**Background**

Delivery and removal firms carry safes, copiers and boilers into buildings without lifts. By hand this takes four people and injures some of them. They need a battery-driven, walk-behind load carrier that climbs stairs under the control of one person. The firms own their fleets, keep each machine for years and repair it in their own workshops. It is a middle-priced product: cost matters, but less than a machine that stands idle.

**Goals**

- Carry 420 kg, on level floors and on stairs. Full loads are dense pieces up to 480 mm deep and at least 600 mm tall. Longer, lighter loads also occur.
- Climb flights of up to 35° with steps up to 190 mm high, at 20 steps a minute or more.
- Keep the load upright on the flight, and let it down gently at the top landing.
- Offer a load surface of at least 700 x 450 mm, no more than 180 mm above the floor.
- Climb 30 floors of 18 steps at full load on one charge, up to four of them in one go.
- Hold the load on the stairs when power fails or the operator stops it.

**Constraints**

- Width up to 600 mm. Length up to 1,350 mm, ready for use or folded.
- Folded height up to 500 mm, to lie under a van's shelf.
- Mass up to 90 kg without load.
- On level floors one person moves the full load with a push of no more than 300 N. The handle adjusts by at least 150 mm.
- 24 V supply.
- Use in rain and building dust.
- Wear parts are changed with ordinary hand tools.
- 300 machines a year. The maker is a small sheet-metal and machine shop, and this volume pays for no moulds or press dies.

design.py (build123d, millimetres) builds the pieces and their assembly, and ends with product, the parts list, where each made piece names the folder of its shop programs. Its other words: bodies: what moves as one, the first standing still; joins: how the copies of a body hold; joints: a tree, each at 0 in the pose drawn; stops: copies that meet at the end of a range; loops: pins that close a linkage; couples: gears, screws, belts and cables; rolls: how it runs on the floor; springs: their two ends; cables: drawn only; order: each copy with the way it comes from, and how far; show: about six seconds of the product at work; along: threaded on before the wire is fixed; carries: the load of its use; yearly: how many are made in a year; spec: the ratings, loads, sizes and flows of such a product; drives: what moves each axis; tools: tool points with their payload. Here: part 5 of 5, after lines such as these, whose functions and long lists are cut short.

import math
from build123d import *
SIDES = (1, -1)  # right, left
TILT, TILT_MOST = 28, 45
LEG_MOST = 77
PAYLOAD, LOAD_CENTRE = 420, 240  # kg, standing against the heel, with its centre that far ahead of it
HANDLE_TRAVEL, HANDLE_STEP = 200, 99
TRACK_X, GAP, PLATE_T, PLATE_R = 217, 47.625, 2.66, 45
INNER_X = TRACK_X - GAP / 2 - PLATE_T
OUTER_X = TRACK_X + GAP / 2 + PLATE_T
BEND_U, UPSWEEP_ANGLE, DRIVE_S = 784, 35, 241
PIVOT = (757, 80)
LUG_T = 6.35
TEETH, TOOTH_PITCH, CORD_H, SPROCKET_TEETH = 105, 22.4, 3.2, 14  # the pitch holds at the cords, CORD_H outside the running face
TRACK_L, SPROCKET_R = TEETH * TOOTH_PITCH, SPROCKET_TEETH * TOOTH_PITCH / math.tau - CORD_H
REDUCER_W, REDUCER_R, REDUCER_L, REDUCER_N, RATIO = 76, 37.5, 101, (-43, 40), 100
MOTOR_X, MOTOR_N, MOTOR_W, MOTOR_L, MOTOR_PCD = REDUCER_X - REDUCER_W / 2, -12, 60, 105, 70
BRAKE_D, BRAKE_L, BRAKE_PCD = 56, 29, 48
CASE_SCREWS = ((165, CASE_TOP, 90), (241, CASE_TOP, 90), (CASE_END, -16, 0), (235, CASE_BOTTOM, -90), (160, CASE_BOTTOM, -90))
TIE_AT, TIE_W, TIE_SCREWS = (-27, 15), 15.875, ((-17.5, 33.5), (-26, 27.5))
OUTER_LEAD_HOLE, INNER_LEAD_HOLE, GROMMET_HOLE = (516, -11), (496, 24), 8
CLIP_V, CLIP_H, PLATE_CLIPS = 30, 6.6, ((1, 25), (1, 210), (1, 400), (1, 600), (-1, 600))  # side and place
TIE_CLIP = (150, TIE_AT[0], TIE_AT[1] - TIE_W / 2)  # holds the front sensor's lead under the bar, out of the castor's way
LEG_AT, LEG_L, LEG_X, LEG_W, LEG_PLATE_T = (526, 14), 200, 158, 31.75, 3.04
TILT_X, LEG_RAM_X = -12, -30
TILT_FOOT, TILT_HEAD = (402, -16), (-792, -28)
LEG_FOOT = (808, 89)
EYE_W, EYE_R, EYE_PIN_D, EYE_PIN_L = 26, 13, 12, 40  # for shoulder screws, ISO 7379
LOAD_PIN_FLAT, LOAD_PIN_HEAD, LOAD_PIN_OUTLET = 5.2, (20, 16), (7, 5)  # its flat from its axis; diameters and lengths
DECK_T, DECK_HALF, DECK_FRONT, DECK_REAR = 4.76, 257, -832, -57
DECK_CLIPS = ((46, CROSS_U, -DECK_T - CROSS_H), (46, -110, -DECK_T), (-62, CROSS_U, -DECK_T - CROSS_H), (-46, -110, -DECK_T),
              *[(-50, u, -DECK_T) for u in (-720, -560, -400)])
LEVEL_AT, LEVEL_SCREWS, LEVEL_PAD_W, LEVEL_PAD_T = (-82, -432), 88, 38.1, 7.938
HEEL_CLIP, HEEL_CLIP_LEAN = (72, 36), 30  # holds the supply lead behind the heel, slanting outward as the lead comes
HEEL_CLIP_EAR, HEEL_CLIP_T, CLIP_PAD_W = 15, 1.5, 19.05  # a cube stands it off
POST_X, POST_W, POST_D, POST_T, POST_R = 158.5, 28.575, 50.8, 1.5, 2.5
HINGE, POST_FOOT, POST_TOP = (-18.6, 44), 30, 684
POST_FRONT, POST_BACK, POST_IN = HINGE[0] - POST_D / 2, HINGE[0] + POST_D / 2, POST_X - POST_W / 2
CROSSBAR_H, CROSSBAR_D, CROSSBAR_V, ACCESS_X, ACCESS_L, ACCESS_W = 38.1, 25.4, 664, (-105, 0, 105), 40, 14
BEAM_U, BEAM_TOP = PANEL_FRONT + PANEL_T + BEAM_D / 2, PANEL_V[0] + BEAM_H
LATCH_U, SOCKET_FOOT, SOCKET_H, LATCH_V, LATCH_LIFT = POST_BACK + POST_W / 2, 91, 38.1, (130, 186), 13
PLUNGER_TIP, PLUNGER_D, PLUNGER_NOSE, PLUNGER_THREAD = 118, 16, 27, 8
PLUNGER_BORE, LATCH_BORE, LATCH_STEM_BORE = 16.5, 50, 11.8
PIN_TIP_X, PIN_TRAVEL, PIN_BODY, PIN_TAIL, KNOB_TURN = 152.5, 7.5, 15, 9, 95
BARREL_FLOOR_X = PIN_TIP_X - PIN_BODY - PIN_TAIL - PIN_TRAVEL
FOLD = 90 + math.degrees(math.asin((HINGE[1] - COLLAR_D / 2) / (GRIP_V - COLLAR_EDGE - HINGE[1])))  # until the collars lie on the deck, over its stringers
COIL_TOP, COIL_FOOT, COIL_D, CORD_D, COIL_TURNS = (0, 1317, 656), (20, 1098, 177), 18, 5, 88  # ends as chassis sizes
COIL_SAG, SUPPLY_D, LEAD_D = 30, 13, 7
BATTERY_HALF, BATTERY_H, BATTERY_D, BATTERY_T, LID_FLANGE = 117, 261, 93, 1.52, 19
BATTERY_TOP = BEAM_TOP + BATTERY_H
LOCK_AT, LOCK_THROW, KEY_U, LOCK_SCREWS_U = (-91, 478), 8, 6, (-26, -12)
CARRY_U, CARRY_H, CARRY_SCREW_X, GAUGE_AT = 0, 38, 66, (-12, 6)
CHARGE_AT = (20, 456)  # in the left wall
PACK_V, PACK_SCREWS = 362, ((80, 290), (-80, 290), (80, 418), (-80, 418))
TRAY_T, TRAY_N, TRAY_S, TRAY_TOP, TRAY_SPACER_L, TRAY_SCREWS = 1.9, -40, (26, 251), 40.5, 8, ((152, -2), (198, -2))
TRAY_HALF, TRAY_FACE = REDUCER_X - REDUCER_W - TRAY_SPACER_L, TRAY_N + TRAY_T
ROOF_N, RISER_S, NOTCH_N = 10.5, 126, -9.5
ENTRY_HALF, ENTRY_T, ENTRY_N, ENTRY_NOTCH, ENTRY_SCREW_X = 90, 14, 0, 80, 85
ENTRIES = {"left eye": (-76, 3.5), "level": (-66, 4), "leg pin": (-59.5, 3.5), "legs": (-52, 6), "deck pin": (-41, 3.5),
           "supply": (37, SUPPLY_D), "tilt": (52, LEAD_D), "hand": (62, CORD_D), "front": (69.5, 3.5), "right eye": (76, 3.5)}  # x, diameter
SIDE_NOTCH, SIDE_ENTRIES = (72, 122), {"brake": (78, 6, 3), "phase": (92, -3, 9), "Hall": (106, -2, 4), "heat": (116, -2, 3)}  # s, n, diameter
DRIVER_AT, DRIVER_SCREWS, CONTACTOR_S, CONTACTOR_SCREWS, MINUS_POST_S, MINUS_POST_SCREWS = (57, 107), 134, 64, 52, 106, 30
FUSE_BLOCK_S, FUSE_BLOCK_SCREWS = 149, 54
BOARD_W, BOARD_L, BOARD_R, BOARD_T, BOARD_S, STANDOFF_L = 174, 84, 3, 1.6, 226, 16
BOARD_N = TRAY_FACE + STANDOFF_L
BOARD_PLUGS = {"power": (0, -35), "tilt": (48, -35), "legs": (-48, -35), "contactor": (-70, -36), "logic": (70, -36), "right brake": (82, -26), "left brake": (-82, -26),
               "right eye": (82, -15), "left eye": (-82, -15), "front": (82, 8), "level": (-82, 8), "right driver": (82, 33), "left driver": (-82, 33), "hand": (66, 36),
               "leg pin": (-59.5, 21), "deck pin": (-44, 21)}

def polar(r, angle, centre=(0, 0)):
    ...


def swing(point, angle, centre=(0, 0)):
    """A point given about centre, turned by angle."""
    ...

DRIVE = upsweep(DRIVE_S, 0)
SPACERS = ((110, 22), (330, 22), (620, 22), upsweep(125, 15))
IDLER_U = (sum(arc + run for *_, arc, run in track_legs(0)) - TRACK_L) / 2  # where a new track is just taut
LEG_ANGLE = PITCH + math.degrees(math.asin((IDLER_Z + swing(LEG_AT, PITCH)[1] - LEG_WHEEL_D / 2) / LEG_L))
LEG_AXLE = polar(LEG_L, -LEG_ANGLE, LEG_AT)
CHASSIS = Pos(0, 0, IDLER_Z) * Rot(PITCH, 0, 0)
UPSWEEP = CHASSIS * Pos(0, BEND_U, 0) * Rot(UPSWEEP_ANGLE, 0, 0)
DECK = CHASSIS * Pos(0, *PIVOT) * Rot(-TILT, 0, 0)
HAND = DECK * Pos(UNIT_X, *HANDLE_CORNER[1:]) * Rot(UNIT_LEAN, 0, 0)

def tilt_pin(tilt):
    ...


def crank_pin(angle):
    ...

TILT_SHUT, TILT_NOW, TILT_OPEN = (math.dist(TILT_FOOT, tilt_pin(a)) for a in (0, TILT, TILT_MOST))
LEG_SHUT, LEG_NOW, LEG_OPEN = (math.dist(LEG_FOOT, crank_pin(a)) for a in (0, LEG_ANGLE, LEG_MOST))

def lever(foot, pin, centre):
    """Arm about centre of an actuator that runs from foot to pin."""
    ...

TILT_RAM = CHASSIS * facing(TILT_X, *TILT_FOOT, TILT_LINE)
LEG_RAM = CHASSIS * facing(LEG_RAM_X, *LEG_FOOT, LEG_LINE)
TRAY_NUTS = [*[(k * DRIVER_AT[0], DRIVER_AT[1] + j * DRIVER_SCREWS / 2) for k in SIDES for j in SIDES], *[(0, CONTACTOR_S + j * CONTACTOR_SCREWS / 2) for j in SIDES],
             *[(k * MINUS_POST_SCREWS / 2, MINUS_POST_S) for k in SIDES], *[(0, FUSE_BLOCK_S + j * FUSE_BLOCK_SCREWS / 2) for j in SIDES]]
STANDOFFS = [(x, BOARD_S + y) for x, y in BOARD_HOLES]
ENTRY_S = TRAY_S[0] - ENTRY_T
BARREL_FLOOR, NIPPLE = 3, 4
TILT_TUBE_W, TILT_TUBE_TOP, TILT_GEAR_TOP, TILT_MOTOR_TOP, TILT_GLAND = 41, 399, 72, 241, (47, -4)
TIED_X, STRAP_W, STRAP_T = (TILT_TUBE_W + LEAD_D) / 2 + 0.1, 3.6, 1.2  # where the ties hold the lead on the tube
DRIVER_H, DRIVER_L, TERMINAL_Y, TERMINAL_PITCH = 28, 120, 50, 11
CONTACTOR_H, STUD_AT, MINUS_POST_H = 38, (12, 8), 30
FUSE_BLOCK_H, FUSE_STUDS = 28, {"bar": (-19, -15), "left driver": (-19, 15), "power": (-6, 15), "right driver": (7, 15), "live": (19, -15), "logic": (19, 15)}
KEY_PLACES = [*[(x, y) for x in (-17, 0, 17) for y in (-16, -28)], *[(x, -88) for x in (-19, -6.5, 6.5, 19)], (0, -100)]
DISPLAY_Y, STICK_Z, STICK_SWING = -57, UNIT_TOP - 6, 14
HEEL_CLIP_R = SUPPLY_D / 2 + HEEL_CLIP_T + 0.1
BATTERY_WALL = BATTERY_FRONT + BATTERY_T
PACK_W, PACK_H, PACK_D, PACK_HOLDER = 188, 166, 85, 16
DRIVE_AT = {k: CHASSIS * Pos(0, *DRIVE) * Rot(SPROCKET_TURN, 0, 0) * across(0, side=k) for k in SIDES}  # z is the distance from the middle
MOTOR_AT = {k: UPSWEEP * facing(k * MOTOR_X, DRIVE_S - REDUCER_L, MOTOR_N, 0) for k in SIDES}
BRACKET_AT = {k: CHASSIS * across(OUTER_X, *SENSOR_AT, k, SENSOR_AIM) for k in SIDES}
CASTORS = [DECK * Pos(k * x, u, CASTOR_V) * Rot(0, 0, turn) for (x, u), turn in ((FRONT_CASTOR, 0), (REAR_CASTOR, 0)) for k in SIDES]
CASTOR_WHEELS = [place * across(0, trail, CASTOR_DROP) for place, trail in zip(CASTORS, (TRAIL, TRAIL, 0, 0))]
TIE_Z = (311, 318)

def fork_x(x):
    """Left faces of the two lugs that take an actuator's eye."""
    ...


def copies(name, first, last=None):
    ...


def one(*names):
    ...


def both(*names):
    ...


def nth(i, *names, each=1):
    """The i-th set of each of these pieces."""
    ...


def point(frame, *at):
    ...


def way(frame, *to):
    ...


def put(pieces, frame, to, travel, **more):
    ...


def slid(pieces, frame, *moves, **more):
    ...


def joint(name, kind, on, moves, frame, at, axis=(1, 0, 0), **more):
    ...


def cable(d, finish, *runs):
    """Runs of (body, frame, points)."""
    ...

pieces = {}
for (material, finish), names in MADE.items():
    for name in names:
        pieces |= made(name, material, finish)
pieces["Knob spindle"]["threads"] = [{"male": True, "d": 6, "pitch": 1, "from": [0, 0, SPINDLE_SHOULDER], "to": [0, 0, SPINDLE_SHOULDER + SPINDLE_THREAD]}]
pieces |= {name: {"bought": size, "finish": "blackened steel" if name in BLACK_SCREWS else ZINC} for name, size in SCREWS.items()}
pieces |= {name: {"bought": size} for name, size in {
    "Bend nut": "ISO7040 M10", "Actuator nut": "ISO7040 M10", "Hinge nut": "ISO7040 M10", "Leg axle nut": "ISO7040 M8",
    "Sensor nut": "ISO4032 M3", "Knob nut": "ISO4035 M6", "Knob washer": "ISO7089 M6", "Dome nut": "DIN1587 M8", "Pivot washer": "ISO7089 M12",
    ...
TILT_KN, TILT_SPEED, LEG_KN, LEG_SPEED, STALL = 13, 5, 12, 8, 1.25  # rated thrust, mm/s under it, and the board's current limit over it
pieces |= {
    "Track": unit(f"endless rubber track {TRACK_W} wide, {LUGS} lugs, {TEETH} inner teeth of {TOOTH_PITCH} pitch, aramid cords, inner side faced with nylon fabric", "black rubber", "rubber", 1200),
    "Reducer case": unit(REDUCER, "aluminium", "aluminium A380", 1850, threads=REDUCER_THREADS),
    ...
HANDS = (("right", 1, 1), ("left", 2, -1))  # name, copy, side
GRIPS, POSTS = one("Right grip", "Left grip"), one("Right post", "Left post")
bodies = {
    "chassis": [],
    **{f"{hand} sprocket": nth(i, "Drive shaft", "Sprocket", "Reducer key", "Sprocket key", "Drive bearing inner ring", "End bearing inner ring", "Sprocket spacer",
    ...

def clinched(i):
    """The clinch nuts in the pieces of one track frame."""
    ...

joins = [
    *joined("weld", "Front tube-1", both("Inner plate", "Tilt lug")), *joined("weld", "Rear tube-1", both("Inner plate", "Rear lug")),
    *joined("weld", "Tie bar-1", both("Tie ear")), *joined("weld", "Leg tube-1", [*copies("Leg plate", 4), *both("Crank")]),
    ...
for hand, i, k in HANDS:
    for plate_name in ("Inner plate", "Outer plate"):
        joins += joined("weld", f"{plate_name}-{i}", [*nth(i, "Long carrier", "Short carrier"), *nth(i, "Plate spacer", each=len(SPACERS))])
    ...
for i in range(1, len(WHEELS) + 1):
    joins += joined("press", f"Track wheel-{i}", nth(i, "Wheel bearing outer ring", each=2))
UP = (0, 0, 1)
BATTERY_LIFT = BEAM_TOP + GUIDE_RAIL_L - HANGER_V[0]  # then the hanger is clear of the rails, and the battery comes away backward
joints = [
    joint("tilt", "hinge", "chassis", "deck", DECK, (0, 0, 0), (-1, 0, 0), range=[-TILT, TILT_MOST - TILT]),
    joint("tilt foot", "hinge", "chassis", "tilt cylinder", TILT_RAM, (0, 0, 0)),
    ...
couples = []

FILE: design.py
for hand, i, k in HANDS:
    joints += [
        joint(f"{hand} track", "hinge", "chassis", f"{hand} sprocket", CHASSIS, (k * TRACK_X, *DRIVE)),
        joint(f"{hand} rotor", "hinge", "chassis", f"{hand} rotor", MOTOR_AT[k], (0, 0, 0), UP),
        joint(f"{hand} idler", "hinge", "chassis", f"{hand} idler", CHASSIS, (k * TRACK_X, IDLER_U, 0)),
        joint(f"{hand} bend roller", "hinge", "chassis", f"{hand} bend roller", CHASSIS, (k * TRACK_X, BEND_U, 0)),
        joint(f"{hand} hold-down", "hinge", "chassis", f"{hand} hold-down", CHASSIS, (k * TRACK_X, *PIVOT)),
        joint(f"{hand} leg wheel", "hinge", "legs", f"{hand} leg wheel", CHASSIS, (k * LEG_X, *LEG_AXLE)),
        joint(f"{hand} swivel", "hinge", "deck", f"{hand} castor fork", CASTORS[i - 1], (0, 0, -12), UP, holds_by="load"),
        joint(f"{hand} front castor", "hinge", f"{hand} castor fork", f"{hand} front castor", CASTOR_WHEELS[i - 1], (0, 0, 0), UP),
        joint(f"{hand} rear castor", "hinge", "deck", f"{hand} rear castor", CASTOR_WHEELS[i + 1], (0, 0, 0), UP),
        joint(f"{hand} lock pin", "slide", "upright", f"{hand} lock pin", DECK, (k * POST_IN, HINGE[0], CROSSBAR_V), (-k, 0, 0), range=[0, PIN_TRAVEL]),
    ]
    couples += [
        {"follows": f"{hand} rotor", "drive": f"{hand} track", "ratio": RATIO, "between": nth(i, "Reducer worm", "Reducer output"), "unit": True},
        {"follows": f"{hand} idler", "drive": f"{hand} track", "between": nth(i, "Track wheel", "Sprocket"), "belt": f"Track-{i}"},
        {"follows": f"{hand} bend roller", "drive": f"{hand} track", "between": [f"Track wheel-{i + 2}", f"Sprocket-{i}"], "belt": f"Track-{i}"},
        {"follows": f"{hand} hold-down", "drive": f"{hand} track", "between": nth(i, "Hold-down roller", "Sprocket"), "belt": f"Track-{i}", "crossed": True},
        {"follows": f"{hand} lock pin", "drive": "knob", "ratio": PIN_TRAVEL / KNOB_TURN, "cable": True},
    ]

RIGHT, LEFT, BACK, FRONT, DOWN = (1, 0, 0), (-1, 0, 0), (0, 1, 0), (0, -1, 0), (0, 0, -1)


def group(name, first, *steps):
    return {"group": name, "steps": [{"put": first}, *steps]}


def per_side(steps):
    """The steps for the right side, then for the left; steps(name, copy, outward, inward, side)."""
    return [step for hand, i, k in HANDS for step in steps(hand, i, (k, 0, 0), (-k, 0, 0), k)]


def side_frame(hand, i, out, inward, k):
    nuts = clinched(i)
    return [group(f"{hand} inner plate", nth(i, "Inner plate"), put(nuts["Inner plate"], CHASSIS, out, 5), put(nth(2 * i, "Block boss"), CHASSIS, out, 5),
                  put([*nth(i, "Reducer boss", each=4), *nth(i, "Stub fork")], CHASSIS, inward, 5)),
            *[group(f"{hand} {name.lower()}", nth(i, name), put(nuts[name], frame, UP, 15)) for name, frame in (("Long carrier", CHASSIS), ("Short carrier", UPSWEEP))],
            group(f"{hand} frame", nth(i, "Outer plate"), put(nuts["Outer plate"], CHASSIS, inward, 5), put(nth(2 * i - 1, "Block boss"), CHASSIS, inward, 10),
                  *[put([f"@{hand} {name} carrier"], CHASSIS, inward, 10) for name in ("long", "short")], put(nth(i, "Plate spacer", each=len(SPACERS)), CHASSIS, inward, 10),
                  put([f"@{hand} inner plate"], CHASSIS, inward, 10), put(nth(i, "Housing tab", each=len(CASE_SCREWS)), CHASSIS, inward, 10))]


def track_drive(hand, i, out, inward, k):
    radial = DRIVE_AT[k]
    return [put(nth(i, "Bearing housing"), CHASSIS, inward, 20), put(nth(i, "Housing flange screw", each=4), CHASSIS, inward, 30),
            put(nth(i, "Bearing ring"), CHASSIS, out, 10), put(nth(i, "Sprocket"), UPSWEEP, BACK, 100),
            group(f"{hand} shaft", nth(i, "Drive shaft"), put(nth(i, "Sprocket key"), radial, RIGHT, 10)), put([f"@{hand} shaft"], CHASSIS, inward, 80),
            put(nth(i, "Drive bearing inner ring", "Drive bearing outer ring"), CHASSIS, inward, 95), put(nth(i, "Sprocket spacer"), CHASSIS, out, 20),
            put(nth(i, "End bearing inner ring", "End bearing outer ring"), CHASSIS, out, 20), put(nth(i, "End circlip"), CHASSIS, out, 10),
            put(nth(i, "Reducer key"), radial, RIGHT, 10),
            group(f"{hand} gearmotor", nth(i, "Reducer case", "Reducer output", "Reducer worm"), put(nth(i, "Motor stator", "Motor rotor"), UPSWEEP, FRONT, 40),
                  put(nth(i, "Motor screw", each=4), UPSWEEP, FRONT, 140), put(nth(i, "Brake body", "Brake disc"), UPSWEEP, FRONT, 20), put(nth(i, "Brake screw", each=3), UPSWEEP, FRONT, 40)),
            put([f"@{hand} gearmotor"], CHASSIS, inward, 85), put(nth(i, "Reducer screw", each=4), CHASSIS, inward, 95), put(nth(i, "Reducer circlip"), CHASSIS, inward, 10)]


def track_wheel(name, i, out, inward, *more):
    first, second = ([put(nth(j, "Wheel bearing inner ring", "Wheel bearing outer ring"), CHASSIS, to, 15), put(nth(j, "Wheel spacer"), CHASSIS, to, 5)]
                     for j, to in ((2 * i - 1, out), (2 * i, inward)))
    return group(name, nth(i, "Track wheel"), *first, put(nth(i, "Bearing spacer"), CHASSIS, inward, 40), *second, *more)

def track_wheels(hand, i, out, inward, k):
    return [track_wheel(f"{hand} bend roller", i + 2, out, inward, put(nth(i, "Bend sleeve"), CHASSIS, out, 55)), put([f"@{hand} bend roller"], CHASSIS, (0, *polar(1, 90 + UPSWEEP_ANGLE / 2)), 165),
            put(nth(2 * i - 1, "Bend washer"), CHASSIS, out, 10), put(nth(i, "Bend bolt"), CHASSIS, out, 80), put(nth(2 * i, "Bend washer"), CHASSIS, inward, 18), put(nth(i, "Bend nut"), CHASSIS, inward, 18),
            track_wheel(f"{hand} idler", i, out, inward), put([f"@{hand} idler"], CHASSIS, FRONT, 100), put(nth(i, "Idler axle"), CHASSIS, out, 80)]


def tracks(hand, i, out, inward, k):
    """With the idler slid back, the endless track is worked over the outer plate like a tyre; simplified
    The hold-down roller is pressed into the slack track, a pocket on a lug, and its sleeve is pushed through it; only then is the track tensioned."""
    return [{"put": nth(i, "Track"), "in_place": "threaded"},
            group(f"{hand} hold-down", nth(i, "Hold-down roller"), put(nth(2 * i - 1, "Hold-down bush"), CHASSIS, out, 20), put(nth(2 * i, "Hold-down bush"), CHASSIS, inward, 20)),
            put([f"@{hand} hold-down"], CHASSIS, UP, 60), put(nth(i, "Hold-down sleeve"), CHASSIS, inward, 60),
            put(nth(2 * i - 1, "Tension block"), CHASSIS, out, 15), put(nth(2 * i - 1, "Block screw"), CHASSIS, out, 15),
            put(nth(2 * i, "Tension block"), CHASSIS, inward, 15), slid(nth(2 * i, "Block screw"), CHASSIS, (-k * 22, 0, 0), (0, 0, 90)),
            put(nth(i, "Tension screw", each=2), CHASSIS, FRONT, 40)]


def covers(hand, i, out, inward, k):
    return [put(nth(2 * i - 1, "Grommet"), CHASSIS, out, 10), put(nth(2 * i, "Grommet"), CHASSIS, inward, 10),
            put(nth(i, "Track cover"), CHASSIS, UP, 45), put(nth(2 * i - 1, "Cover screw", each=3), CHASSIS, out, 10), put(nth(2 * i, "Cover screw", each=3), CHASSIS, inward, 10),
            group(f"{hand} sensor", nth(i, "Sensor bracket"), put(nth(i, "Bracket nut", each=2), BRACKET_AT[k], LEFT, 5),
                  put(nth(i, "Side sensor"), BRACKET_AT[k], RIGHT, 25), put(nth(i, "Sensor screw", each=2), BRACKET_AT[k], RIGHT, 25)),
            put([f"@{hand} sensor"], CHASSIS, out, 10), put(nth(i, "Bracket pivot screw", "Quadrant screw"), CHASSIS, out, 30)]


def hoods(hand, i, out, inward, k):
    return [group(f"{hand} hood", nth(i, "Hood roof"), put(nth(i, "Outer hood side"), CHASSIS, out, 10), put(nth(i, "Inner hood side"), CHASSIS, inward, 10)),
            put([f"@{hand} hood"], CHASSIS, UP, 90), put(nth(i, "Hood screw", each=2), CHASSIS, out, 10)]


def deck_pivot(hand, i, out, inward, k):
    return [put(nth(i, "Pivot pin"), CHASSIS, inward, 120), put(nth(i, "Pivot washer"), CHASSIS, out, 10), put(nth(i, "Pivot bolt"), CHASSIS, out, 35)]


def cheeks(hand, i, out, inward, k):
    return [group(f"{hand} cheeks", nth(i, "Pivot boss"), put(nth(2 * i, "Cheek"), DECK, inward, 15), put(nth(i, "Latch socket"), DECK, out, 10), put(nth(i, "Cheek back"), DECK, out, 10),
                  put(nth(2 * i - 1, "Cheek"), DECK, out, 20)), slid([f"@{hand} cheeks"], DECK, (0, 100, 0))]


def pinned(pin, i):
    return [put([pin], CHASSIS, LEFT, 65), put(nth(i, "Actuator nut"), CHASSIS, RIGHT, 22)]


PINS_DRAWN = {f"Lock pin-{i}": way(DECK, -k * PIN_TRAVEL, 0, 0) for hand, i, k in HANDS}
order = [
    *per_side(side_frame),
    group("front cross member", one("Front tube"), put(both("Tilt lug"), CHASSIS, RIGHT, 240)),
    group("rear cross member", one("Rear tube"), put(both("Rear lug"), CHASSIS, LEFT, 200)),
    {"put": ["@right frame"]}, put(["@front cross member"], CHASSIS, LEFT, 20), put(["@rear cross member"], CHASSIS, LEFT, 20), put(["@left frame"], CHASSIS, LEFT, 25),
    *per_side(track_wheels),
    put(both("Long rail"), CHASSIS, DOWN, 20), put(copies("Rail screw", 10), CHASSIS, DOWN, 25),
    put(both("Short rail"), UPSWEEP, DOWN, 20), put(copies("Rail screw", 11, 14), UPSWEEP, DOWN, 25),
    *per_side(track_drive),

    group("legs", one("Leg tube"), put(both("Crank"), CHASSIS, LEFT, 200),
          *per_side(lambda hand, i, out, inward, k: [put(nth(2 * i, "Leg plate"), CHASSIS, out, 55), put(nth(i, "Leg web"), CHASSIS, out, 55), put(nth(2 * i - 1, "Leg plate"), CHASSIS, out, 20)]),
          *per_side(lambda hand, i, out, inward, k: [put(nth(i, "Leg bush"), CHASSIS, out, 20), put(nth(i, "Leg stub"), CHASSIS, out, 25),
                                                     put(nth(i, "Leg wheel"), CHASSIS, (0, *polar(1, -LEG_ANGLE)), 60), put(nth(i, "Leg axle"), CHASSIS, out, 55),
                                                     put(nth(i, "Leg axle nut"), CHASSIS, inward, 15)])),
    put(["@legs"], CHASSIS, DOWN, 100),
    *per_side(lambda hand, i, out, inward, k: [put(nth(i, "Stub washer"), CHASSIS, UP, 60), slid(nth(i, "Stub bolt"), CHASSIS, (k * 21, 0, 0), (0, 0, 60))]),
    *per_side(tracks),
    group("tie bar", one("Tie bar"), put(nth(1, "Tie ear"), CHASSIS, RIGHT, 10), put(nth(2, "Tie ear"), CHASSIS, LEFT, 10), put(one("Front sensor"), CHASSIS, DOWN, 10),
          put(both("Tie sensor screw"), CHASSIS, UP, 35), put(both("Sensor nut"), CHASSIS, DOWN, 12), put(one("Tie clip"), CHASSIS, DOWN, 10)),
    put(["@tie bar"], CHASSIS, FRONT, 45), *per_side(lambda hand, i, out, inward, k: [put(nth(i, "Tie screw", each=2), CHASSIS, inward, 10)]),
    *per_side(covers), *[put(nth(j, "Plate clip"), CHASSIS, (-k, 0, 0), 5) for j, (k, u) in enumerate(PLATE_CLIPS, 1)],

    group("deck", one("Deck"), put([*both("Stringer"), *one("Level pad"), *copies("Castor pad", 4)], DECK, DOWN, 70), put(one("Deck cross tube"), DECK, DOWN, 70),
          put(one("Lip bar"), DECK, DOWN, 70), put(both("Deck lug"), DECK, DOWN, 70), *per_side(cheeks), put(one("Clip pad"), DECK, BACK, 10),
          *per_side(lambda hand, i, out, inward, k: [put(nth(2 * i - 1, "Pivot bush"), DECK, out, 20), put(nth(2 * i, "Pivot bush"), DECK, inward, 20)]),
          put(both("Lip washer"), DECK, FRONT, 5), put(both("Lip bolt"), DECK, FRONT, 25),
          *[put(nth(i, "Swivel castor plate", "Swivel castor fork", "Swivel castor wheel"), DECK, DOWN, 50) for hand, i, k in HANDS],
          *[put(nth(i, "Fixed castor fork", "Fixed castor wheel"), DECK, DOWN, 50) for hand, i, k in HANDS],
          *[slid(copies("Castor bolt", 16)[first::2], DECK, (0, 0, -17), (0, 55 * j, 0), (0, 0, -140)) for first, j in enumerate(SIDES)],
          put(one("Inclination sensor"), DECK, DOWN, 60), put(both("Level screw"), DECK, DOWN, 60), put(copies("Deck clip", len(DECK_CLIPS)), DECK, DOWN, 60),
          put(one("Heel clip"), DECK, BACK, 10), put(one("Clip screw"), DECK, BACK, 15)),
    put(one("Tilt actuator motor", "Tilt actuator tube", "Tilt actuator gland", "Tilt actuator rod"), TILT_RAM, UP, 200), *pinned("Actuator pin-1", 1),
    *per_side(hoods), put(["@deck"], CHASSIS, UP, 260), *per_side(deck_pivot), *pinned("Load pin-1", 3), {"put": both("Cable tie"), "in_place": "tied"},
    slid(one("Leg actuator motor", "Leg actuator tube", "Leg actuator rod"), LEG_RAM, (0, 0, 3), (0, -150, 0)), *pinned("Load pin-2", 4), *pinned("Actuator pin-2", 2),

    group("tray", one("Tray"), put(copies("Tray nut", len(TRAY_NUTS)), UPSWEEP, DOWN, 5), put(one("Entry frame"), UPSWEEP, FRONT, 10), put(both("Entry screw"), UPSWEEP, BACK, 12),
          put(both("Side grommet"), UPSWEEP, UP, 25), put(copies("Standoff", len(STANDOFFS)), UPSWEEP, UP, 30), put(copies("Standoff screw", len(STANDOFFS)), UPSWEEP, DOWN, 12),
          put([*both("Motor driver"), *one("Contactor", "Minus post", "Fuse block")], UPSWEEP, UP, 85), put(copies("Unit screw", len(TRAY_NUTS)), UPSWEEP, UP, 45)),
    # Contactor, minus post and fuse block are wired on the bench, with the supply lead.
    put(["@tray"], UPSWEEP, DOWN, 100), put(copies("Tray spacer", 4), UPSWEEP, UP, 50),
    *per_side(lambda hand, i, out, inward, k: [slid(nth(i, "Tray screw", each=2), UPSWEEP, (-k * 22, 0, 0), (0, 0, 60))]),
    put(one("Control board"), UPSWEEP, UP, 70), put(nth(2, "Standoff screw", each=len(STANDOFFS)), UPSWEEP, UP, 70),
    put(one("Splash cover"), UPSWEEP, FRONT, 120), put(both("Splash screw"), UPSWEEP, UP, 12),  # after the wiring
    put(one("Housing floor"), UPSWEEP, (0, 0.5, -0.866), 30), put(copies("Housing screw", 7, 10), UPSWEEP, DOWN, 12),
    slid(one("Housing lid"), UPSWEEP, (0, 0, 36), (0, 60, 0)), put(copies("Housing screw", 4), UPSWEEP, UP, 35), put(copies("Housing screw", 5, 6), UPSWEEP, BACK, 25),

    *per_side(lambda hand, i, out, inward, k: [group(f"{hand} post", [POSTS[i - 1]], put(nth(i, "Lock barrel"), DECK, inward, 10), put(nth(i, "Latch block"), DECK, BACK, 10),
                                                     put(nth(i, "Battery rail"), DECK, inward, 10))]),
    group("release bar", one("Release bar"), put(both("Release boss"), DECK, UP, 30)),
    group("handle", one("Handle tube"), {"put": one("Handle clamp"), "along": "Handle tube-1"}, *[{"put": [grip], "along": "Handle tube-1"} for grip in GRIPS],
          put(both("Handle guide"), DECK, DOWN, 360), put(both("Stop pin"), DECK, FRONT, 40)),
    group("upright", ["@right post"], put(one("Crossbar", "Battery beam"), DECK, LEFT, 35), put(["@left post"], DECK, LEFT, 35), put(one("Battery panel"), DECK, FRONT, 15),
          put(both("Foot guide"), DECK, UP, 10),
          *per_side(lambda hand, i, out, inward, k: [put(nth(i, "Hinge sleeve"), DECK, out, 35), put(nth(2 * i - 1, "Hinge washer"), DECK, out, 5), put(nth(2 * i, "Hinge washer"), DECK, inward, 5)]),
          *per_side(lambda hand, i, out, inward, k: [slid(nth(i, "Lock spring"), DECK, (k * 28, 0, 0), (0, 0, 40)), slid(nth(i, "Lock pin"), DECK, (k * 18, 0, 0), (0, 0, 40))]),
          put(one("Knob spindle"), DECK, FRONT, 50), put(one("Knob washer"), DECK, BACK, 20), put(one("Knob nut"), DECK, BACK, 20), put(one("Lock knob"), DECK, BACK, 20),
          put(["@handle"], DECK, UP, 350, aside=PINS_DRAWN), put(copies("Guide screw", 4), DECK, FRONT, 15),
          put(both("Latch spring"), DECK, DOWN, 60), put(both("Plunger"), DECK, DOWN, 95), put(["@release bar"], DECK, UP, 35),
          put(both("Release washer"), DECK, UP, 12), put(both("Dome nut"), DECK, UP, 12),
          put(one("Dock plug"), DECK, UP, 10), put(both("Dock spacer"), DECK, DOWN, 30), put(one("Gland plate"), DECK, DOWN, 10), put(both("Dock screw"), DECK, DOWN, 50), put(one("Cable gland"), DECK, DOWN, 15)),
    put(["@upright"], DECK, UP, 110),
    *per_side(lambda hand, i, out, inward, k: [put(nth(2 * i - 1, "Cheek washer"), DECK, out, 5), put(nth(i, "Hinge bolt"), DECK, out, 65),
                                               put(nth(2 * i, "Cheek washer"), DECK, inward, 20), put(nth(i, "Hinge nut"), DECK, inward, 20)]),
    put(one("Cradle"), HAND, UP, 10), put(both("Saddle screw"), HAND, UP, 45),
    put([*one("Hand unit", "Display", "Joystick"), *copies("Hand unit key", len(KEY_PLACES))], HAND, UP, 45), put(both("Cradle screw"), HAND, DOWN, 40),

    group("battery", one("Battery case"), put(one("Battery hanger"), DECK, FRONT, 10), *per_side(lambda hand, i, out, inward, k: [put(nth(i, "Lid nut", each=2), DECK, inward, 10)]),
          slid(both("Lid top nut", "Carrying nut", "Gauge nut"), DECK, (0, 0, -5), (0, 70, 0)), put(one("Battery socket", "Fuse holder"), DECK, BACK, 100),
          put(one("Charging socket"), DECK, LEFT, 20), slid(one("Socket nut"), DECK, (16, 0, 0), (0, 50, 0)),
          group("cells", one("Cell pack"), put(one("Management board"), DECK, UP, 10)), put(["@cells"], DECK, BACK, 100), put(copies("Pack screw", 8), DECK, FRONT, 12),
          put(one("Battery gauge"), DECK, UP, 20), put(both("Gauge screw"), DECK, UP, 10),
          put(one("Carrying handle"), DECK, UP, 10), put(both("Carrying screw"), DECK, UP, 45)),
    slid(["@battery"], DECK, (0, 0, BATTERY_LIFT + 7), (0, 120, 0)),
    put(one("Battery lock", "Lock bolt"), DECK, BACK, 110), put(both("Lock screw"), DECK, UP, 10), put(one("Keyhole cap"), DECK, UP, 10),
    group("battery lid", one("Battery lid"), put(both("Lid seal", "Lid side seal"), DECK, FRONT, 25)),
    put(["@battery lid"], DECK, BACK, 25), *per_side(lambda hand, i, out, inward, k: [put(nth(i, "Battery screw", each=2), DECK, out, 10)]), put(both("Lid top screw"), DECK, UP, 10),
]


LANE_N, PLUG_TOP = 6.5, BOARD_N + BOARD_T + 7  # thin leads run side by side under the splash cover, and on over the board


def to_plug(name, *lead):
    """The last points of a lead in the housing, down to its plug on the control board."""
    x, y = BOARD_PLUGS[name]
    return "chassis", UPSWEEP, [*lead, (x, BOARD_S + y, PLUG_TOP)]


def in_lane(name, lane, *lead):
    """A lead that runs back along its lane, and bends down into its plug."""
    x, s = BOARD_PLUGS[name][0], BOARD_S + BOARD_PLUGS[name][1]
    return to_plug(name, *lead, *[(lane, at, LANE_N) for at in (100, 130, 160, s - 26)], (lane + 0.4 * (x - lane), s - 12, LANE_N - 2.5), (lane + 0.9 * (x - lane), s - 2.5, PLUG_TOP + 9))


def entered(name):
    """The points of a lead in the entry frame."""
    return [(ENTRIES[name][0], s, ENTRY_N) for s in (ENTRY_S - 2, TRAY_S[0] + 4)]


def thin_lead(name, *lead):
    x = ENTRIES[name][0]
    return in_lane(name, x, *lead, *entered(name), (x, 50, 3), (x, 72, LANE_N))


def actuator_lead(name, *lead):
    x, (plug, y) = ENTRIES[name][0], BOARD_PLUGS[name]
    return to_plug(name, *lead, *entered(name), (x, 60, 1), (x, 95, 1), (x, RISER_S, 3), (x, 147, 12), ((x + plug) / 2, 168, 19), (plug, BOARD_S + y - 6, 10), (plug, BOARD_S + y, -5))


def mirrored(k, *points):
    return [(k * x, y, z) for x, y, z in points]


def wire(d, finish, *points):
    return cable(d, finish, ("chassis", UPSWEEP, points))


def terminal(j):
    """On the right driver, from the inside: plus, minus and the three phases."""
    return DRIVER_AT[0] + (j - 2) * TERMINAL_PITCH, DRIVER_AT[1] + TERMINAL_Y, DRIVER_TOP + 4


def fuse_stud(name):
    x, y = FUSE_STUDS[name]
    return x, FUSE_BLOCK_S + y, TRAY_FACE + FUSE_BLOCK_H + 1


def outlet(x, at):
    """Where the lead leaves the load pin of the actuator at x."""
    return fork_x(x)[0] + LUG_T + 0.1 - EYE_PIN_L - LOAD_PIN_HEAD[1] - LOAD_PIN_OUTLET[1], *at


DRIVER_TOP, MINUS_POST = TRAY_FACE + DRIVER_H, (0, MINUS_POST_S, TRAY_FACE + MINUS_POST_H + 1)
INPUT_STUD, OUTPUT_STUD = ((k * STUD_AT[0], CONTACTOR_S + STUD_AT[1], TRAY_FACE + CONTACTOR_H + 1) for k in SIDES)
CORD_PLUG_X, CORD_PLUG_S, CORD_PLUG_N = 90, 172, 67
CORD_PLUG = ((9, "black rubber", -36, -24), (13, "black plastic", -24, -3), (14, "nickel", -3, 6), (13, "black plastic", 6, 24), (9, "black rubber", 24, 36))  # diameter, finish, from, to
MOTOR_SIDE, CLIP_X, LEAD, PLUS, MINUS = MOTOR_X - MOTOR_W / 2, INNER_X - CLIP_H, "black rubber", "red plastic", "black plastic"
WIRE_R = 4.6  # the lock wires wind on the spindle
COIL_RUN, COIL_STEPS = Vector(COIL_FOOT) - Vector(COIL_TOP), 4 * COIL_TURNS
COIL_AT = CHASSIS * Plane(COIL_TOP, Vector(1, 0, 0).cross(COIL_RUN), COIL_RUN).location
COIL = [(*polar((COIL_D - CORD_D) / 2, 90 * j, (COIL_SAG * math.sin(math.pi * j / COIL_STEPS), 0)), COIL_RUN.length * j / COIL_STEPS) for j in range(COIL_STEPS + 1)]
CLIPPED = [(x, u, v - CLIP_H) for x, u, v in DECK_CLIPS]
BEHIND_HEEL, SUPPLY_END = DECK_REAR + DECK_T + CLIP_PAD_W + HEEL_CLIP_R, (ENTRIES["supply"][0], 42, ENTRY_N)  # where the supply lead splits into its cores
POWER_S, PACK_TOP = BOARD_S + BOARD_PLUGS["power"][1], PACK_V + PACK_H / 2
cables = [
    # The supply lead is 183 long from the gland to the heel's clip: upright it bows forward, and folded it arches over the heel's edge, on a radius of 43 or more.
    # From the clip a loop of 204 swings outward, 35 above the stair noses, and takes the tilt on a radius of 46 or more.
    cable(SUPPLY_D, LEAD, ("upright", DECK, [(0, BEAM_U, BEAM_TOP + 6), (0, BEAM_U, 205), (0, BEAM_U, 180), (0, -20.5, 162), (1, -29, 146), (6, -40.5, 133)]),
          ("deck", DECK, [(15.5, -51, 122), (29, -57, 111.5), (43, -55.5, 100), (53.5, -47.5, 88), (58.5, -36.5, 74), (62, -28, 58.5),
                          *[(x, BEHIND_HEEL, v) for x, v in (swing((0, k * 7), HEEL_CLIP_LEAN, HEEL_CLIP) for k in SIDES)]]),
          ("chassis", UPSWEEP, [(84.5, 21, 107.5), (88.5, 2, 96.5), (88, -16, 83.5), (82.5, -30.5, 67), (73, -38.5, 49), (61, -38.5, 30.5), (49, -29, 14), (40, -11.5, 3.5),
                                *entered("supply"), SUPPLY_END])),
    wire(6, PLUS, SUPPLY_END, (33, 55, 0.5), (24, 66, 1), INPUT_STUD),
    wire(6, MINUS, SUPPLY_END, (39, 60, -2), (35, 80, -5), (20, 98, -4.5), MINUS_POST),
    wire(6, PLUS, INPUT_STUD, (16, 90, 3), (18, 110, 2), (19, 123, -2), fuse_stud("live")),
    wire(6, PLUS, OUTPUT_STUD, (-16, 90, 3), (-18, 110, 2), (-19, 123, -2), fuse_stud("bar")),
    wire(5, PLUS, fuse_stud("right driver"), (14, 159, -5), (24, 156.5, -4), terminal(0)),
    wire(5, PLUS, fuse_stud("left driver"), (-27, 160, -6.5), *mirrored(-1, terminal(0))),
    wire(4, PLUS, fuse_stud("power"), (-5, 166.5, -1), (-2, 174, 4.5), (1.5, 183.5, 3), (3.4, POWER_S - 1.5, -5), (3.6, POWER_S, PLUG_TOP)),
    wire(4, MINUS, MINUS_POST, (-3, 122, -5), (-8, 142, 0), (-11, 162, 8), (-9, 178, 10), (-5.5, 187, 4), (-3.8, POWER_S - 0.5, -5), (-3.6, POWER_S, PLUG_TOP)),
    cable(2.5, PLUS, to_plug("logic", fuse_stud("logic"), (25, 170, -1), (38, 175, 2), (54, 180, 1), (64, 185, -1), (69, 189, -6))),
    cable(3, LEAD, to_plug("contactor", (-17, CONTACTOR_S + 19, -18), (-20, 94, -15), (-28, 108, -5), (-33, 124, 0), (-37, 150, 0.5), (-46, 172, -1), (-57, 180, -0.5), (-66, 186.5, -3), (-69.5, 189.5, -8.5))),
    cable(CORD_D, LEAD, ("handle", HAND, [(0, 44, 46), (0, 56, 44), (4, 64, 26), (12, 62, -10)]), ("handle", COIL_AT, COIL),
          ("chassis", CHASSIS, [(45, 1055, 195)]), ("chassis", UPSWEEP, [(80, 272, 55), (88, 238, 63), *[(CORD_PLUG_X, CORD_PLUG_S + s, CORD_PLUG_N) for s in (40, 0, -40)]]),
          thin_lead("hand", (92, 98, 69), (96, 62, 69), (100, 26, 58), (98, -8, 40), (87, -25, 19), (70, -17, 3), (63, -3, 0))),
    # M12 plug and socket in the cord, six poles, with their boots and coupling nut, drawn as thick lengths of it
    *[wire(d, finish, *[(CORD_PLUG_X, CORD_PLUG_S + s, CORD_PLUG_N) for s in ends]) for d, finish, *ends in CORD_PLUG],
    # The tilt actuator's lead is 558 long from the ties to the first clip: with the deck closed it turns back beside the tube, on a radius of 25 or more.
    cable(LEAD_D, LEAD, ("tilt cylinder", TILT_RAM, [(*TILT_GLAND, TILT_MOTOR_TOP + 2), (*TILT_GLAND, TILT_MOTOR_TOP + 19), (36, -2, 284),
                                                     *[(TIED_X, 0, z) for z in (TIE_Z[0] - 2, TIE_Z[1] + STRAP_W + 2)], (32, 0, 346), (51, 1, 358), (72, 3, 358)]),
          ("deck", DECK, [(94, -580, -108), (128, -546, -110), (150, -500, -114), (153, -450, -119), (136, -402, -122), (105, -362, -117), (73, -328, -102), (52, -294, -73), (46, -250, -38), CLIPPED[0], (46, -172, -29), (46, -136, -14), CLIPPED[1], (52, -84, -22)]),
          actuator_lead("tilt", (76, -44, 100), (83, -54, 70), (81, -54, 36), (70, -38, 9), (56, -14, 0))),
    cable(6, LEAD, ("leg cylinder", LEG_RAM, [(-23, 0, 36), (-33, 0, 38)]), actuator_lead("legs", (-79, 21, 59), (-80, -2, 46), (-70, -18, 28), (-58, -18, 9), (-52, -3, 0))),
    cable(4, LEAD, ("deck", DECK, [(LEVEL_AT[0], LEVEL_AT[1] + 37, -28), (-84, -374, -26), *[(-88 + 5 * (j % 2), -348 + 24 * j, -13 - 7 * (j % 2)) for j in range(4)],
                                   (-76, -256, -24), *[(x - 1.8, u, v) for x, u, v in ((-66, -238, -29), CLIPPED[2], (-54, -180, -29), (-46, -136, -13), CLIPPED[3], (-50, -84, -22))]]),
          thin_lead("level", (-66, -44, 102), (-78, -44, 62), (-78, -34, 24), (-70, -14, 3))),
    cable(3.5, LEAD, ("deck", DECK, [outlet(TILT_X, TILT_HEAD), (-63, -789, -27), (-69, -779, -23), (-66, -766, -17), (-56, -748, -13), *CLIPPED[4:], (-52, -320, -13), (-56, -256, -25),
                                     *[(x + 2.2, u, v) for x, u, v in ((-61, -234, -30), CLIPPED[2], (-54, -180, -29), (-46, -136, -13), CLIPPED[3], (-49, -84, -22))]]),
          thin_lead("deck pin", (-61, -46, 102), (-67, -52, 64), (-62, -44, 26), (-49, -24, 3), (-42, -4, 0))),
    cable(3.5, LEAD, ("chassis", CHASSIS, [outlet(LEG_RAM_X, LEG_FOOT)]),
          thin_lead("leg pin", (-82, 67, 58), (-89, 54, 54), (-89, 28, 45), (-80, 0, 32), (-68, -10, 16), (-61, -4, 3.5))),
    cable(3.5, LEAD, ("chassis", CHASSIS, [*[(x, TIE_AT[0], 3) for x in (23, 90)], (*TIE_CLIP[:2], TIE_CLIP[2] - CLIP_H), (163, -26, 0.5), (172, -20, 3), (176, -10, 11), (179, 1, 22), (183, 13, 28.5),
                                           *[(CLIP_X, u, CLIP_V) for k, u in PLATE_CLIPS[:3]],
                                           (181, 490, 42), (181, 556, 41), (CLIP_X - 1.8, PLATE_CLIPS[3][1], CLIP_V + 1), (183, 700, 30)]),
          thin_lead("front", (180, -12, 38), (166, -2, 31), (146, -2, 23), (116, -12, 9), (88, -12, 0), (73, -4, 0))),
    cable(6, PLUS, ("battery", DECK, [(88, 5, PACK_V - PACK_H / 2), (92, 2, 263), (95, -8, 255), (96, BATTERY_WALL + 22, 254)])),
    cable(6, PLUS, ("battery", DECK, [(52, -24, 258), (39, -22, 258)])),
    cable(6, MINUS, ("battery", DECK, [(-90, 30, PACK_TOP - 4), (-81, 27, 451), (-64, 20, 456), (-40, 10, 452)])),
    cable(6, MINUS, ("battery", DECK, [(60, 10, 452), (86, 13, 454), (102, 17, 438), (106, 18, 410), (106, 20, 350), (104, 22, 296), (84, 28, 262), (40, 22, 256), (20, BATTERY_WALL + 38, 256)])),
    cable(2.5, PLUS, ("battery", DECK, [(104, -26, 269), (105, -22, 290), (105, -12, 420), (96, -10, 450), (76, -8, 455), (60, -8, 452)])),  # the protection board's plus lead
    cable(4, "white plastic", ("battery", DECK, [(88, 36, PACK_TOP - 3), (84, 36, 453), (74, 34, 459), (64, 30, 457), (56, 28, PACK_TOP + 9)])),  # eight cell taps
    cable(2, "white plastic", ("battery", DECK, [(-66, -12, PACK_TOP - 4), (-64, -12, 451), (-54, -10, 455), (-40, -8, 452)])),  # thermistor
    cable(3, LEAD, ("battery", DECK, [(*GAUGE_AT, BATTERY_TOP - 14), (*GAUGE_AT, PACK_TOP + 11)])),
    cable(4, LEAD, ("battery", DECK, [(16 - BATTERY_HALF, *CHARGE_AT), (-90, 19, 457), (-74, 13, 460), (-56, 6, 459), (-40, 3, 453)])),
    cable(3, LEAD, ("battery", DECK, [(LOCK_AT[0], BATTERY_WALL + 56, 478), (-88, 28, 477), (-74, 35, 472), (-54, 34, 466), (-34, 28, PACK_TOP + 11)])),  # key switch, two cores
]

for hand, i, k in HANDS:
    brake, phase, hall, heat = ([(x, s, n) for x in (TRAY_HALF + 2, TRAY_HALF - 4)] for s, n, d in SIDE_ENTRIES.values())
    cables += [
        wire(5, MINUS, MINUS_POST, *mirrored(k, (16, 111, -7), (32, 123, -6.5), (42, 140, -6.5), terminal(1))),
        wire(9, LEAD, *mirrored(k, (MOTOR_SIDE + 1, *phase[0][1:]), *phase, (69, 102, -3), (61, 123, -3), (64, 142, -3), terminal(3))),
        wire(4, LEAD, *mirrored(k, (MOTOR_SIDE, *hall[0][1:]), *hall, (80, hall[0][1] + 1, -5), (76, hall[0][1] + 2, DRIVER_TOP))),
        wire(3, LEAD, *mirrored(k, (MOTOR_SIDE - 4, DRIVE_S - REDUCER_L, -2), (103, 123, -2), *heat, (81, heat[0][1], -4.5), (76, heat[0][1], DRIVER_TOP))),
        cable(3, LEAD, to_plug(f"{hand} driver", *mirrored(k, (76, DRIVER_AT[1] + DRIVER_L / 2, -15), (76, 180, -12), (75, 200, -11), (73, 230, -9), (75, 242, -4), (79, 253, -4)))),
        cable(3, LEAD, in_lane(f"{hand} brake", k * 80, *mirrored(k, (MOTOR_X - BRAKE_D / 2, 20, MOTOR_N), (103, 24, -9), (104, 44, 1), (105, 64, 5), (102, 74, 6),
                                                                    *brake, (82, 82, LANE_N), (80, 89, LANE_N)))),
        cable(3.5, LEAD, ("chassis", CHASSIS, mirrored(k, (OUTER_X + 5, *OUTER_LEAD_HOLE), (OUTER_X - 8, *OUTER_LEAD_HOLE), (TRACK_X, 506, 5), (INNER_X + 9, *INNER_LEAD_HOLE),
                                                      (INNER_X - 4, *INNER_LEAD_HOLE), (182, 501, 28), (183, 515, 35), (185, 545, 37), (CLIP_X + 1.8, PLATE_CLIPS[3][1], CLIP_V - 1), (186, 700, 24))),
              thin_lead(f"{hand} eye", *mirrored(k, (181, -10, 31), (166, -2, 24), (146, -2, 16), (116, -6, 4), (90, -6, 0), (79, 0, 0)))),
        # Steel wire, through the spindle and the pin, with a nipple crimped on in the pin's tip once its length is set
        cable(1.2, "stainless steel", ("knob", DECK, [(0, HINGE[0], CROSSBAR_V + k * WIRE_R)]), ("upright", DECK, [(k * 2, HINGE[0], CROSSBAR_V + k * WIRE_R)]),
              (f"{hand} lock pin", DECK, [(k * x, HINGE[0], CROSSBAR_V) for x in (BARREL_FLOOR_X + PIN_TRAVEL, PIN_TIP_X - NIPPLE)])),
        cable(NIPPLE, "brass", (f"{hand} lock pin", DECK, [(k * x, HINGE[0], CROSSBAR_V) for x in (PIN_TIP_X - NIPPLE, PIN_TIP_X - 0.5)])),
    ]

RUN = -300
# 1.85 N m at the motor, through 100:1 at 60%. The full load on a 35 degree flight asks for 100 N m at the cords, with friction 0.3 on the rails.
# It climbs in spells of a few minutes; each driver cuts its current back when the thermistor of its reducer passes 85 C.
TRACK_TORQUE, TRACK_PEAK, TRACK_SPEED = 110, 165, 180
TILT_ARM = min(lever(TILT_FOOT, tilt_pin(a), PIVOT) for a in (0, TILT_MOST))
LEG_ARM = min(lever(LEG_FOOT, crank_pin(a), LEG_AT) for a in (0, LEG_MOST))


def actuated(name, by, kn, arm, speed):
    """An actuator's drive, rated on its shortest arm, with its mean speed."""
    return {"joint": name, "by": one(f"{by} tube", f"{by} rod"), "rated": round(kn * arm), "peak": round(STALL * kn * arm), "speed": round(speed, 1), "brake": True}


def driven(distance):
    return {"roll": distance, **{f"{hand} track": -math.degrees(distance / (SPROCKET_R + CORD_H)) for hand, i, k in HANDS}}


product = {
    "name": "Tracked stair-climbing load carrier",
    "yearly": 300,
    "pieces": pieces,
    "bodies": bodies,
    "joins": joins,
    "joints": joints,
    "couples": couples,
    "loops": [{"between": ["tilt rod", "deck"], "at": point(DECK, TILT_X, *TILT_HEAD), "axis": [1, 0, 0]},
              {"between": ["leg rod", "legs"], "at": point(LEG_RAM, 0, 0, LEG_NOW), "axis": [1, 0, 0]}],
    "stops": [{"joint": "fold", "at": 0, "between": ["Right post-1", "Latch socket-1"]}, {"joint": "fold", "at": FOLD, "between": ["Handle guide-1", "Deck-1"]},
              {"joint": "release", "at": 0, "between": ["Release boss-1", "Latch block-1"]}, {"joint": "release", "at": LATCH_LIFT, "between": ["Plunger-1", "Latch block-1"]},
              {"joint": "handle", "at": 0, "between": ["Right grip-1", "Handle guide-1"]}, {"joint": "handle", "at": HANDLE_TRAVEL, "between": ["Stop pin-1", "Handle guide-1"]},
              {"joint": "battery", "at": 0, "between": ["Battery case-1", "Battery beam-1"]},
              *[{"joint": f"{hand} lock pin", "at": PIN_TRAVEL, "between": nth(i, "Lock pin", "Lock barrel")} for hand, i, k in HANDS]],
    "springs": [*[{"copy": f"Latch spring-{i}", "from": ["upright", point(DECK, k * POST_X, LATCH_U, LATCH_V[0] + LATCH_BORE)],
                   "to": ["release", point(DECK, k * POST_X, LATCH_U, PLUNGER_TIP + PLUNGER_NOSE)]} for hand, i, k in HANDS],
                *[{"copy": f"Lock spring-{i}", "from": ["upright", point(DECK, k * BARREL_FLOOR_X, HINGE[0], CROSSBAR_V)],
                   "to": [f"{hand} lock pin", point(DECK, k * (PIN_TIP_X - PIN_BODY), HINGE[0], CROSSBAR_V)]} for hand, i, k in HANDS]],
    "drives": [*[{"joint": f"{hand} track", "by": nth(i, "Motor stator", "Motor rotor"), "rated": TRACK_TORQUE, "peak": TRACK_PEAK, "speed": TRACK_SPEED, "brake": True} for hand, i, k in HANDS],
               actuated("tilt", "Tilt actuator", TILT_KN, TILT_ARM, TILT_SPEED * TILT_MOST / (TILT_OPEN - TILT_SHUT)),
               actuated("legs", "Leg actuator", LEG_KN, LEG_ARM, LEG_SPEED * LEG_MOST / (LEG_OPEN - LEG_SHUT))],
    # The load is measured, and the controller climbs only with one that keeps the common plumb line 30 or more uphill of the lowest stair nose.
    #   Before each flight it weighs on the level: the deck pin's force at two tilts gives weight x reach and weight x height, and the leg pin's, with the legs down, the weight.
    #   On the flight it leans the deck back as far as that takes, 10 degrees at most, reads the deck pin all the time, and stops if the load shifts or the chassis' pitch passes 37 degrees.
    # Load chart for steps up to 190 high and 37 degrees, kg:   centre ahead of the heel   200   240   260   300   390
    #                                              centre above the deck, 150              420   210   140    85    45
    #                                                                     300              420   420   215   110    50
    #                                                                     600              420   420   420   220    65
    # On level ground, deck and actuator also bear the full load in the middle of the deck.
    "tools": [{"on": "Deck-1", "at": point(DECK, 0, DECK_REAR - LOAD_CENTRE, 0), "payload_kg": PAYLOAD}],
    "carries": [{"on": ["Deck-1"], "newtons": round(9.81 * PAYLOAD)}],
    # Supply: cell pack 24 V 40 Ah, protection board, slow fuse 80 A, blade plug 175 A, two-core lead 2 x 10 mm2 with 150 C insulation (90 A): plus to the contactor's input stud,
    #   minus to the minus post. The legs move only while the tracks stand, so the drives take 77 A at most as rated, and 112 A for seconds at their limits.
    #   The protection board has the pack's eight cell taps, its thermistor and a plus lead fused at 7.5 A; gauge, charging socket and key switch hang on it by two cores each.
    # Main switch: the battery's key switch. Only at "on", with the bolt home, does the protection board close its discharge MOSFETs, with a soft start;
    #   otherwise the blades and every rail are dead, the brakes are shut, and the key comes out.
    # Fuse block: two links of 10 mm2 join it to the contactor's studs, and every thinner wire begins behind a fuse in it.
    # Drive rail 24 V, behind the contactor: a 40 A fuse and 6 mm2 cores to each driver (32 A, 48 A peak); from each a phase lead 3 x 4 mm2, a Hall lead and the reducer's thermistor lead.
    #   A 30 A fuse and 4 mm2 cores feed the board's plug "power": for the tilt actuator (12 A, plug "tilt") and the leg actuator (10 A, plug "legs") each a 15 A fuse,
    #   two relays that choose the direction without current, and a MOSFET with shunt and amplifier that starts, stops and limits it to 15 and 12.5 A; the limit switches lie inside the actuators.
    # Coil rail 24 V, 1.1 A: from ahead of the contactor through a 3 A fuse and 1 mm2 to the plug "logic" and its 2 A fuse, then through the stop key of the hand unit (plug "hand")
    #   to the contactor coil, the relay coils and both brakes (0.38 A each), each switched by a MOSFET, and to a resistor that precharges the drive rail.
    #   The stop key drops the contactor, which cuts all four drives, and closes the brakes.
    # Logic rail 5 V, 0.5 A: converter on the board; it feeds the controller, the hand unit with its joystick, the inclination sensor (plug "level"),
    #   three distance sensors (plugs "front", "right eye", "left eye"), two load pins (plugs "deck pin", "leg pin", read by a 12-bit converter) and the command leads of the two drivers.
    "cables": cables,
    "order": order,
    "show": [{"move": {"joystick.tilt": STICK_SWING}, "seconds": 0.4},
             {"move": {**driven(RUN), "tilt": -TILT / 2}, "seconds": 1.6},
             {"move": {"tilt": -TILT, "legs": -LEG_ANGLE}, "seconds": 1.4},
             {"move": {"tilt": -TILT / 2, "legs": 0}, "seconds": 1.4},
             {"move": {**driven(0), "tilt": 0}, "seconds": 1.6},
             {"move": {"joystick.tilt": 0}, "seconds": 0.4}],
    "rolls": {"along": [0, 1, 0], "wheels": [[f"{hand} leg wheel", f"Leg wheel-{i}"] for hand, i, k in HANDS]},
    "spec": {"grams": 71000, "volts": 24},
}
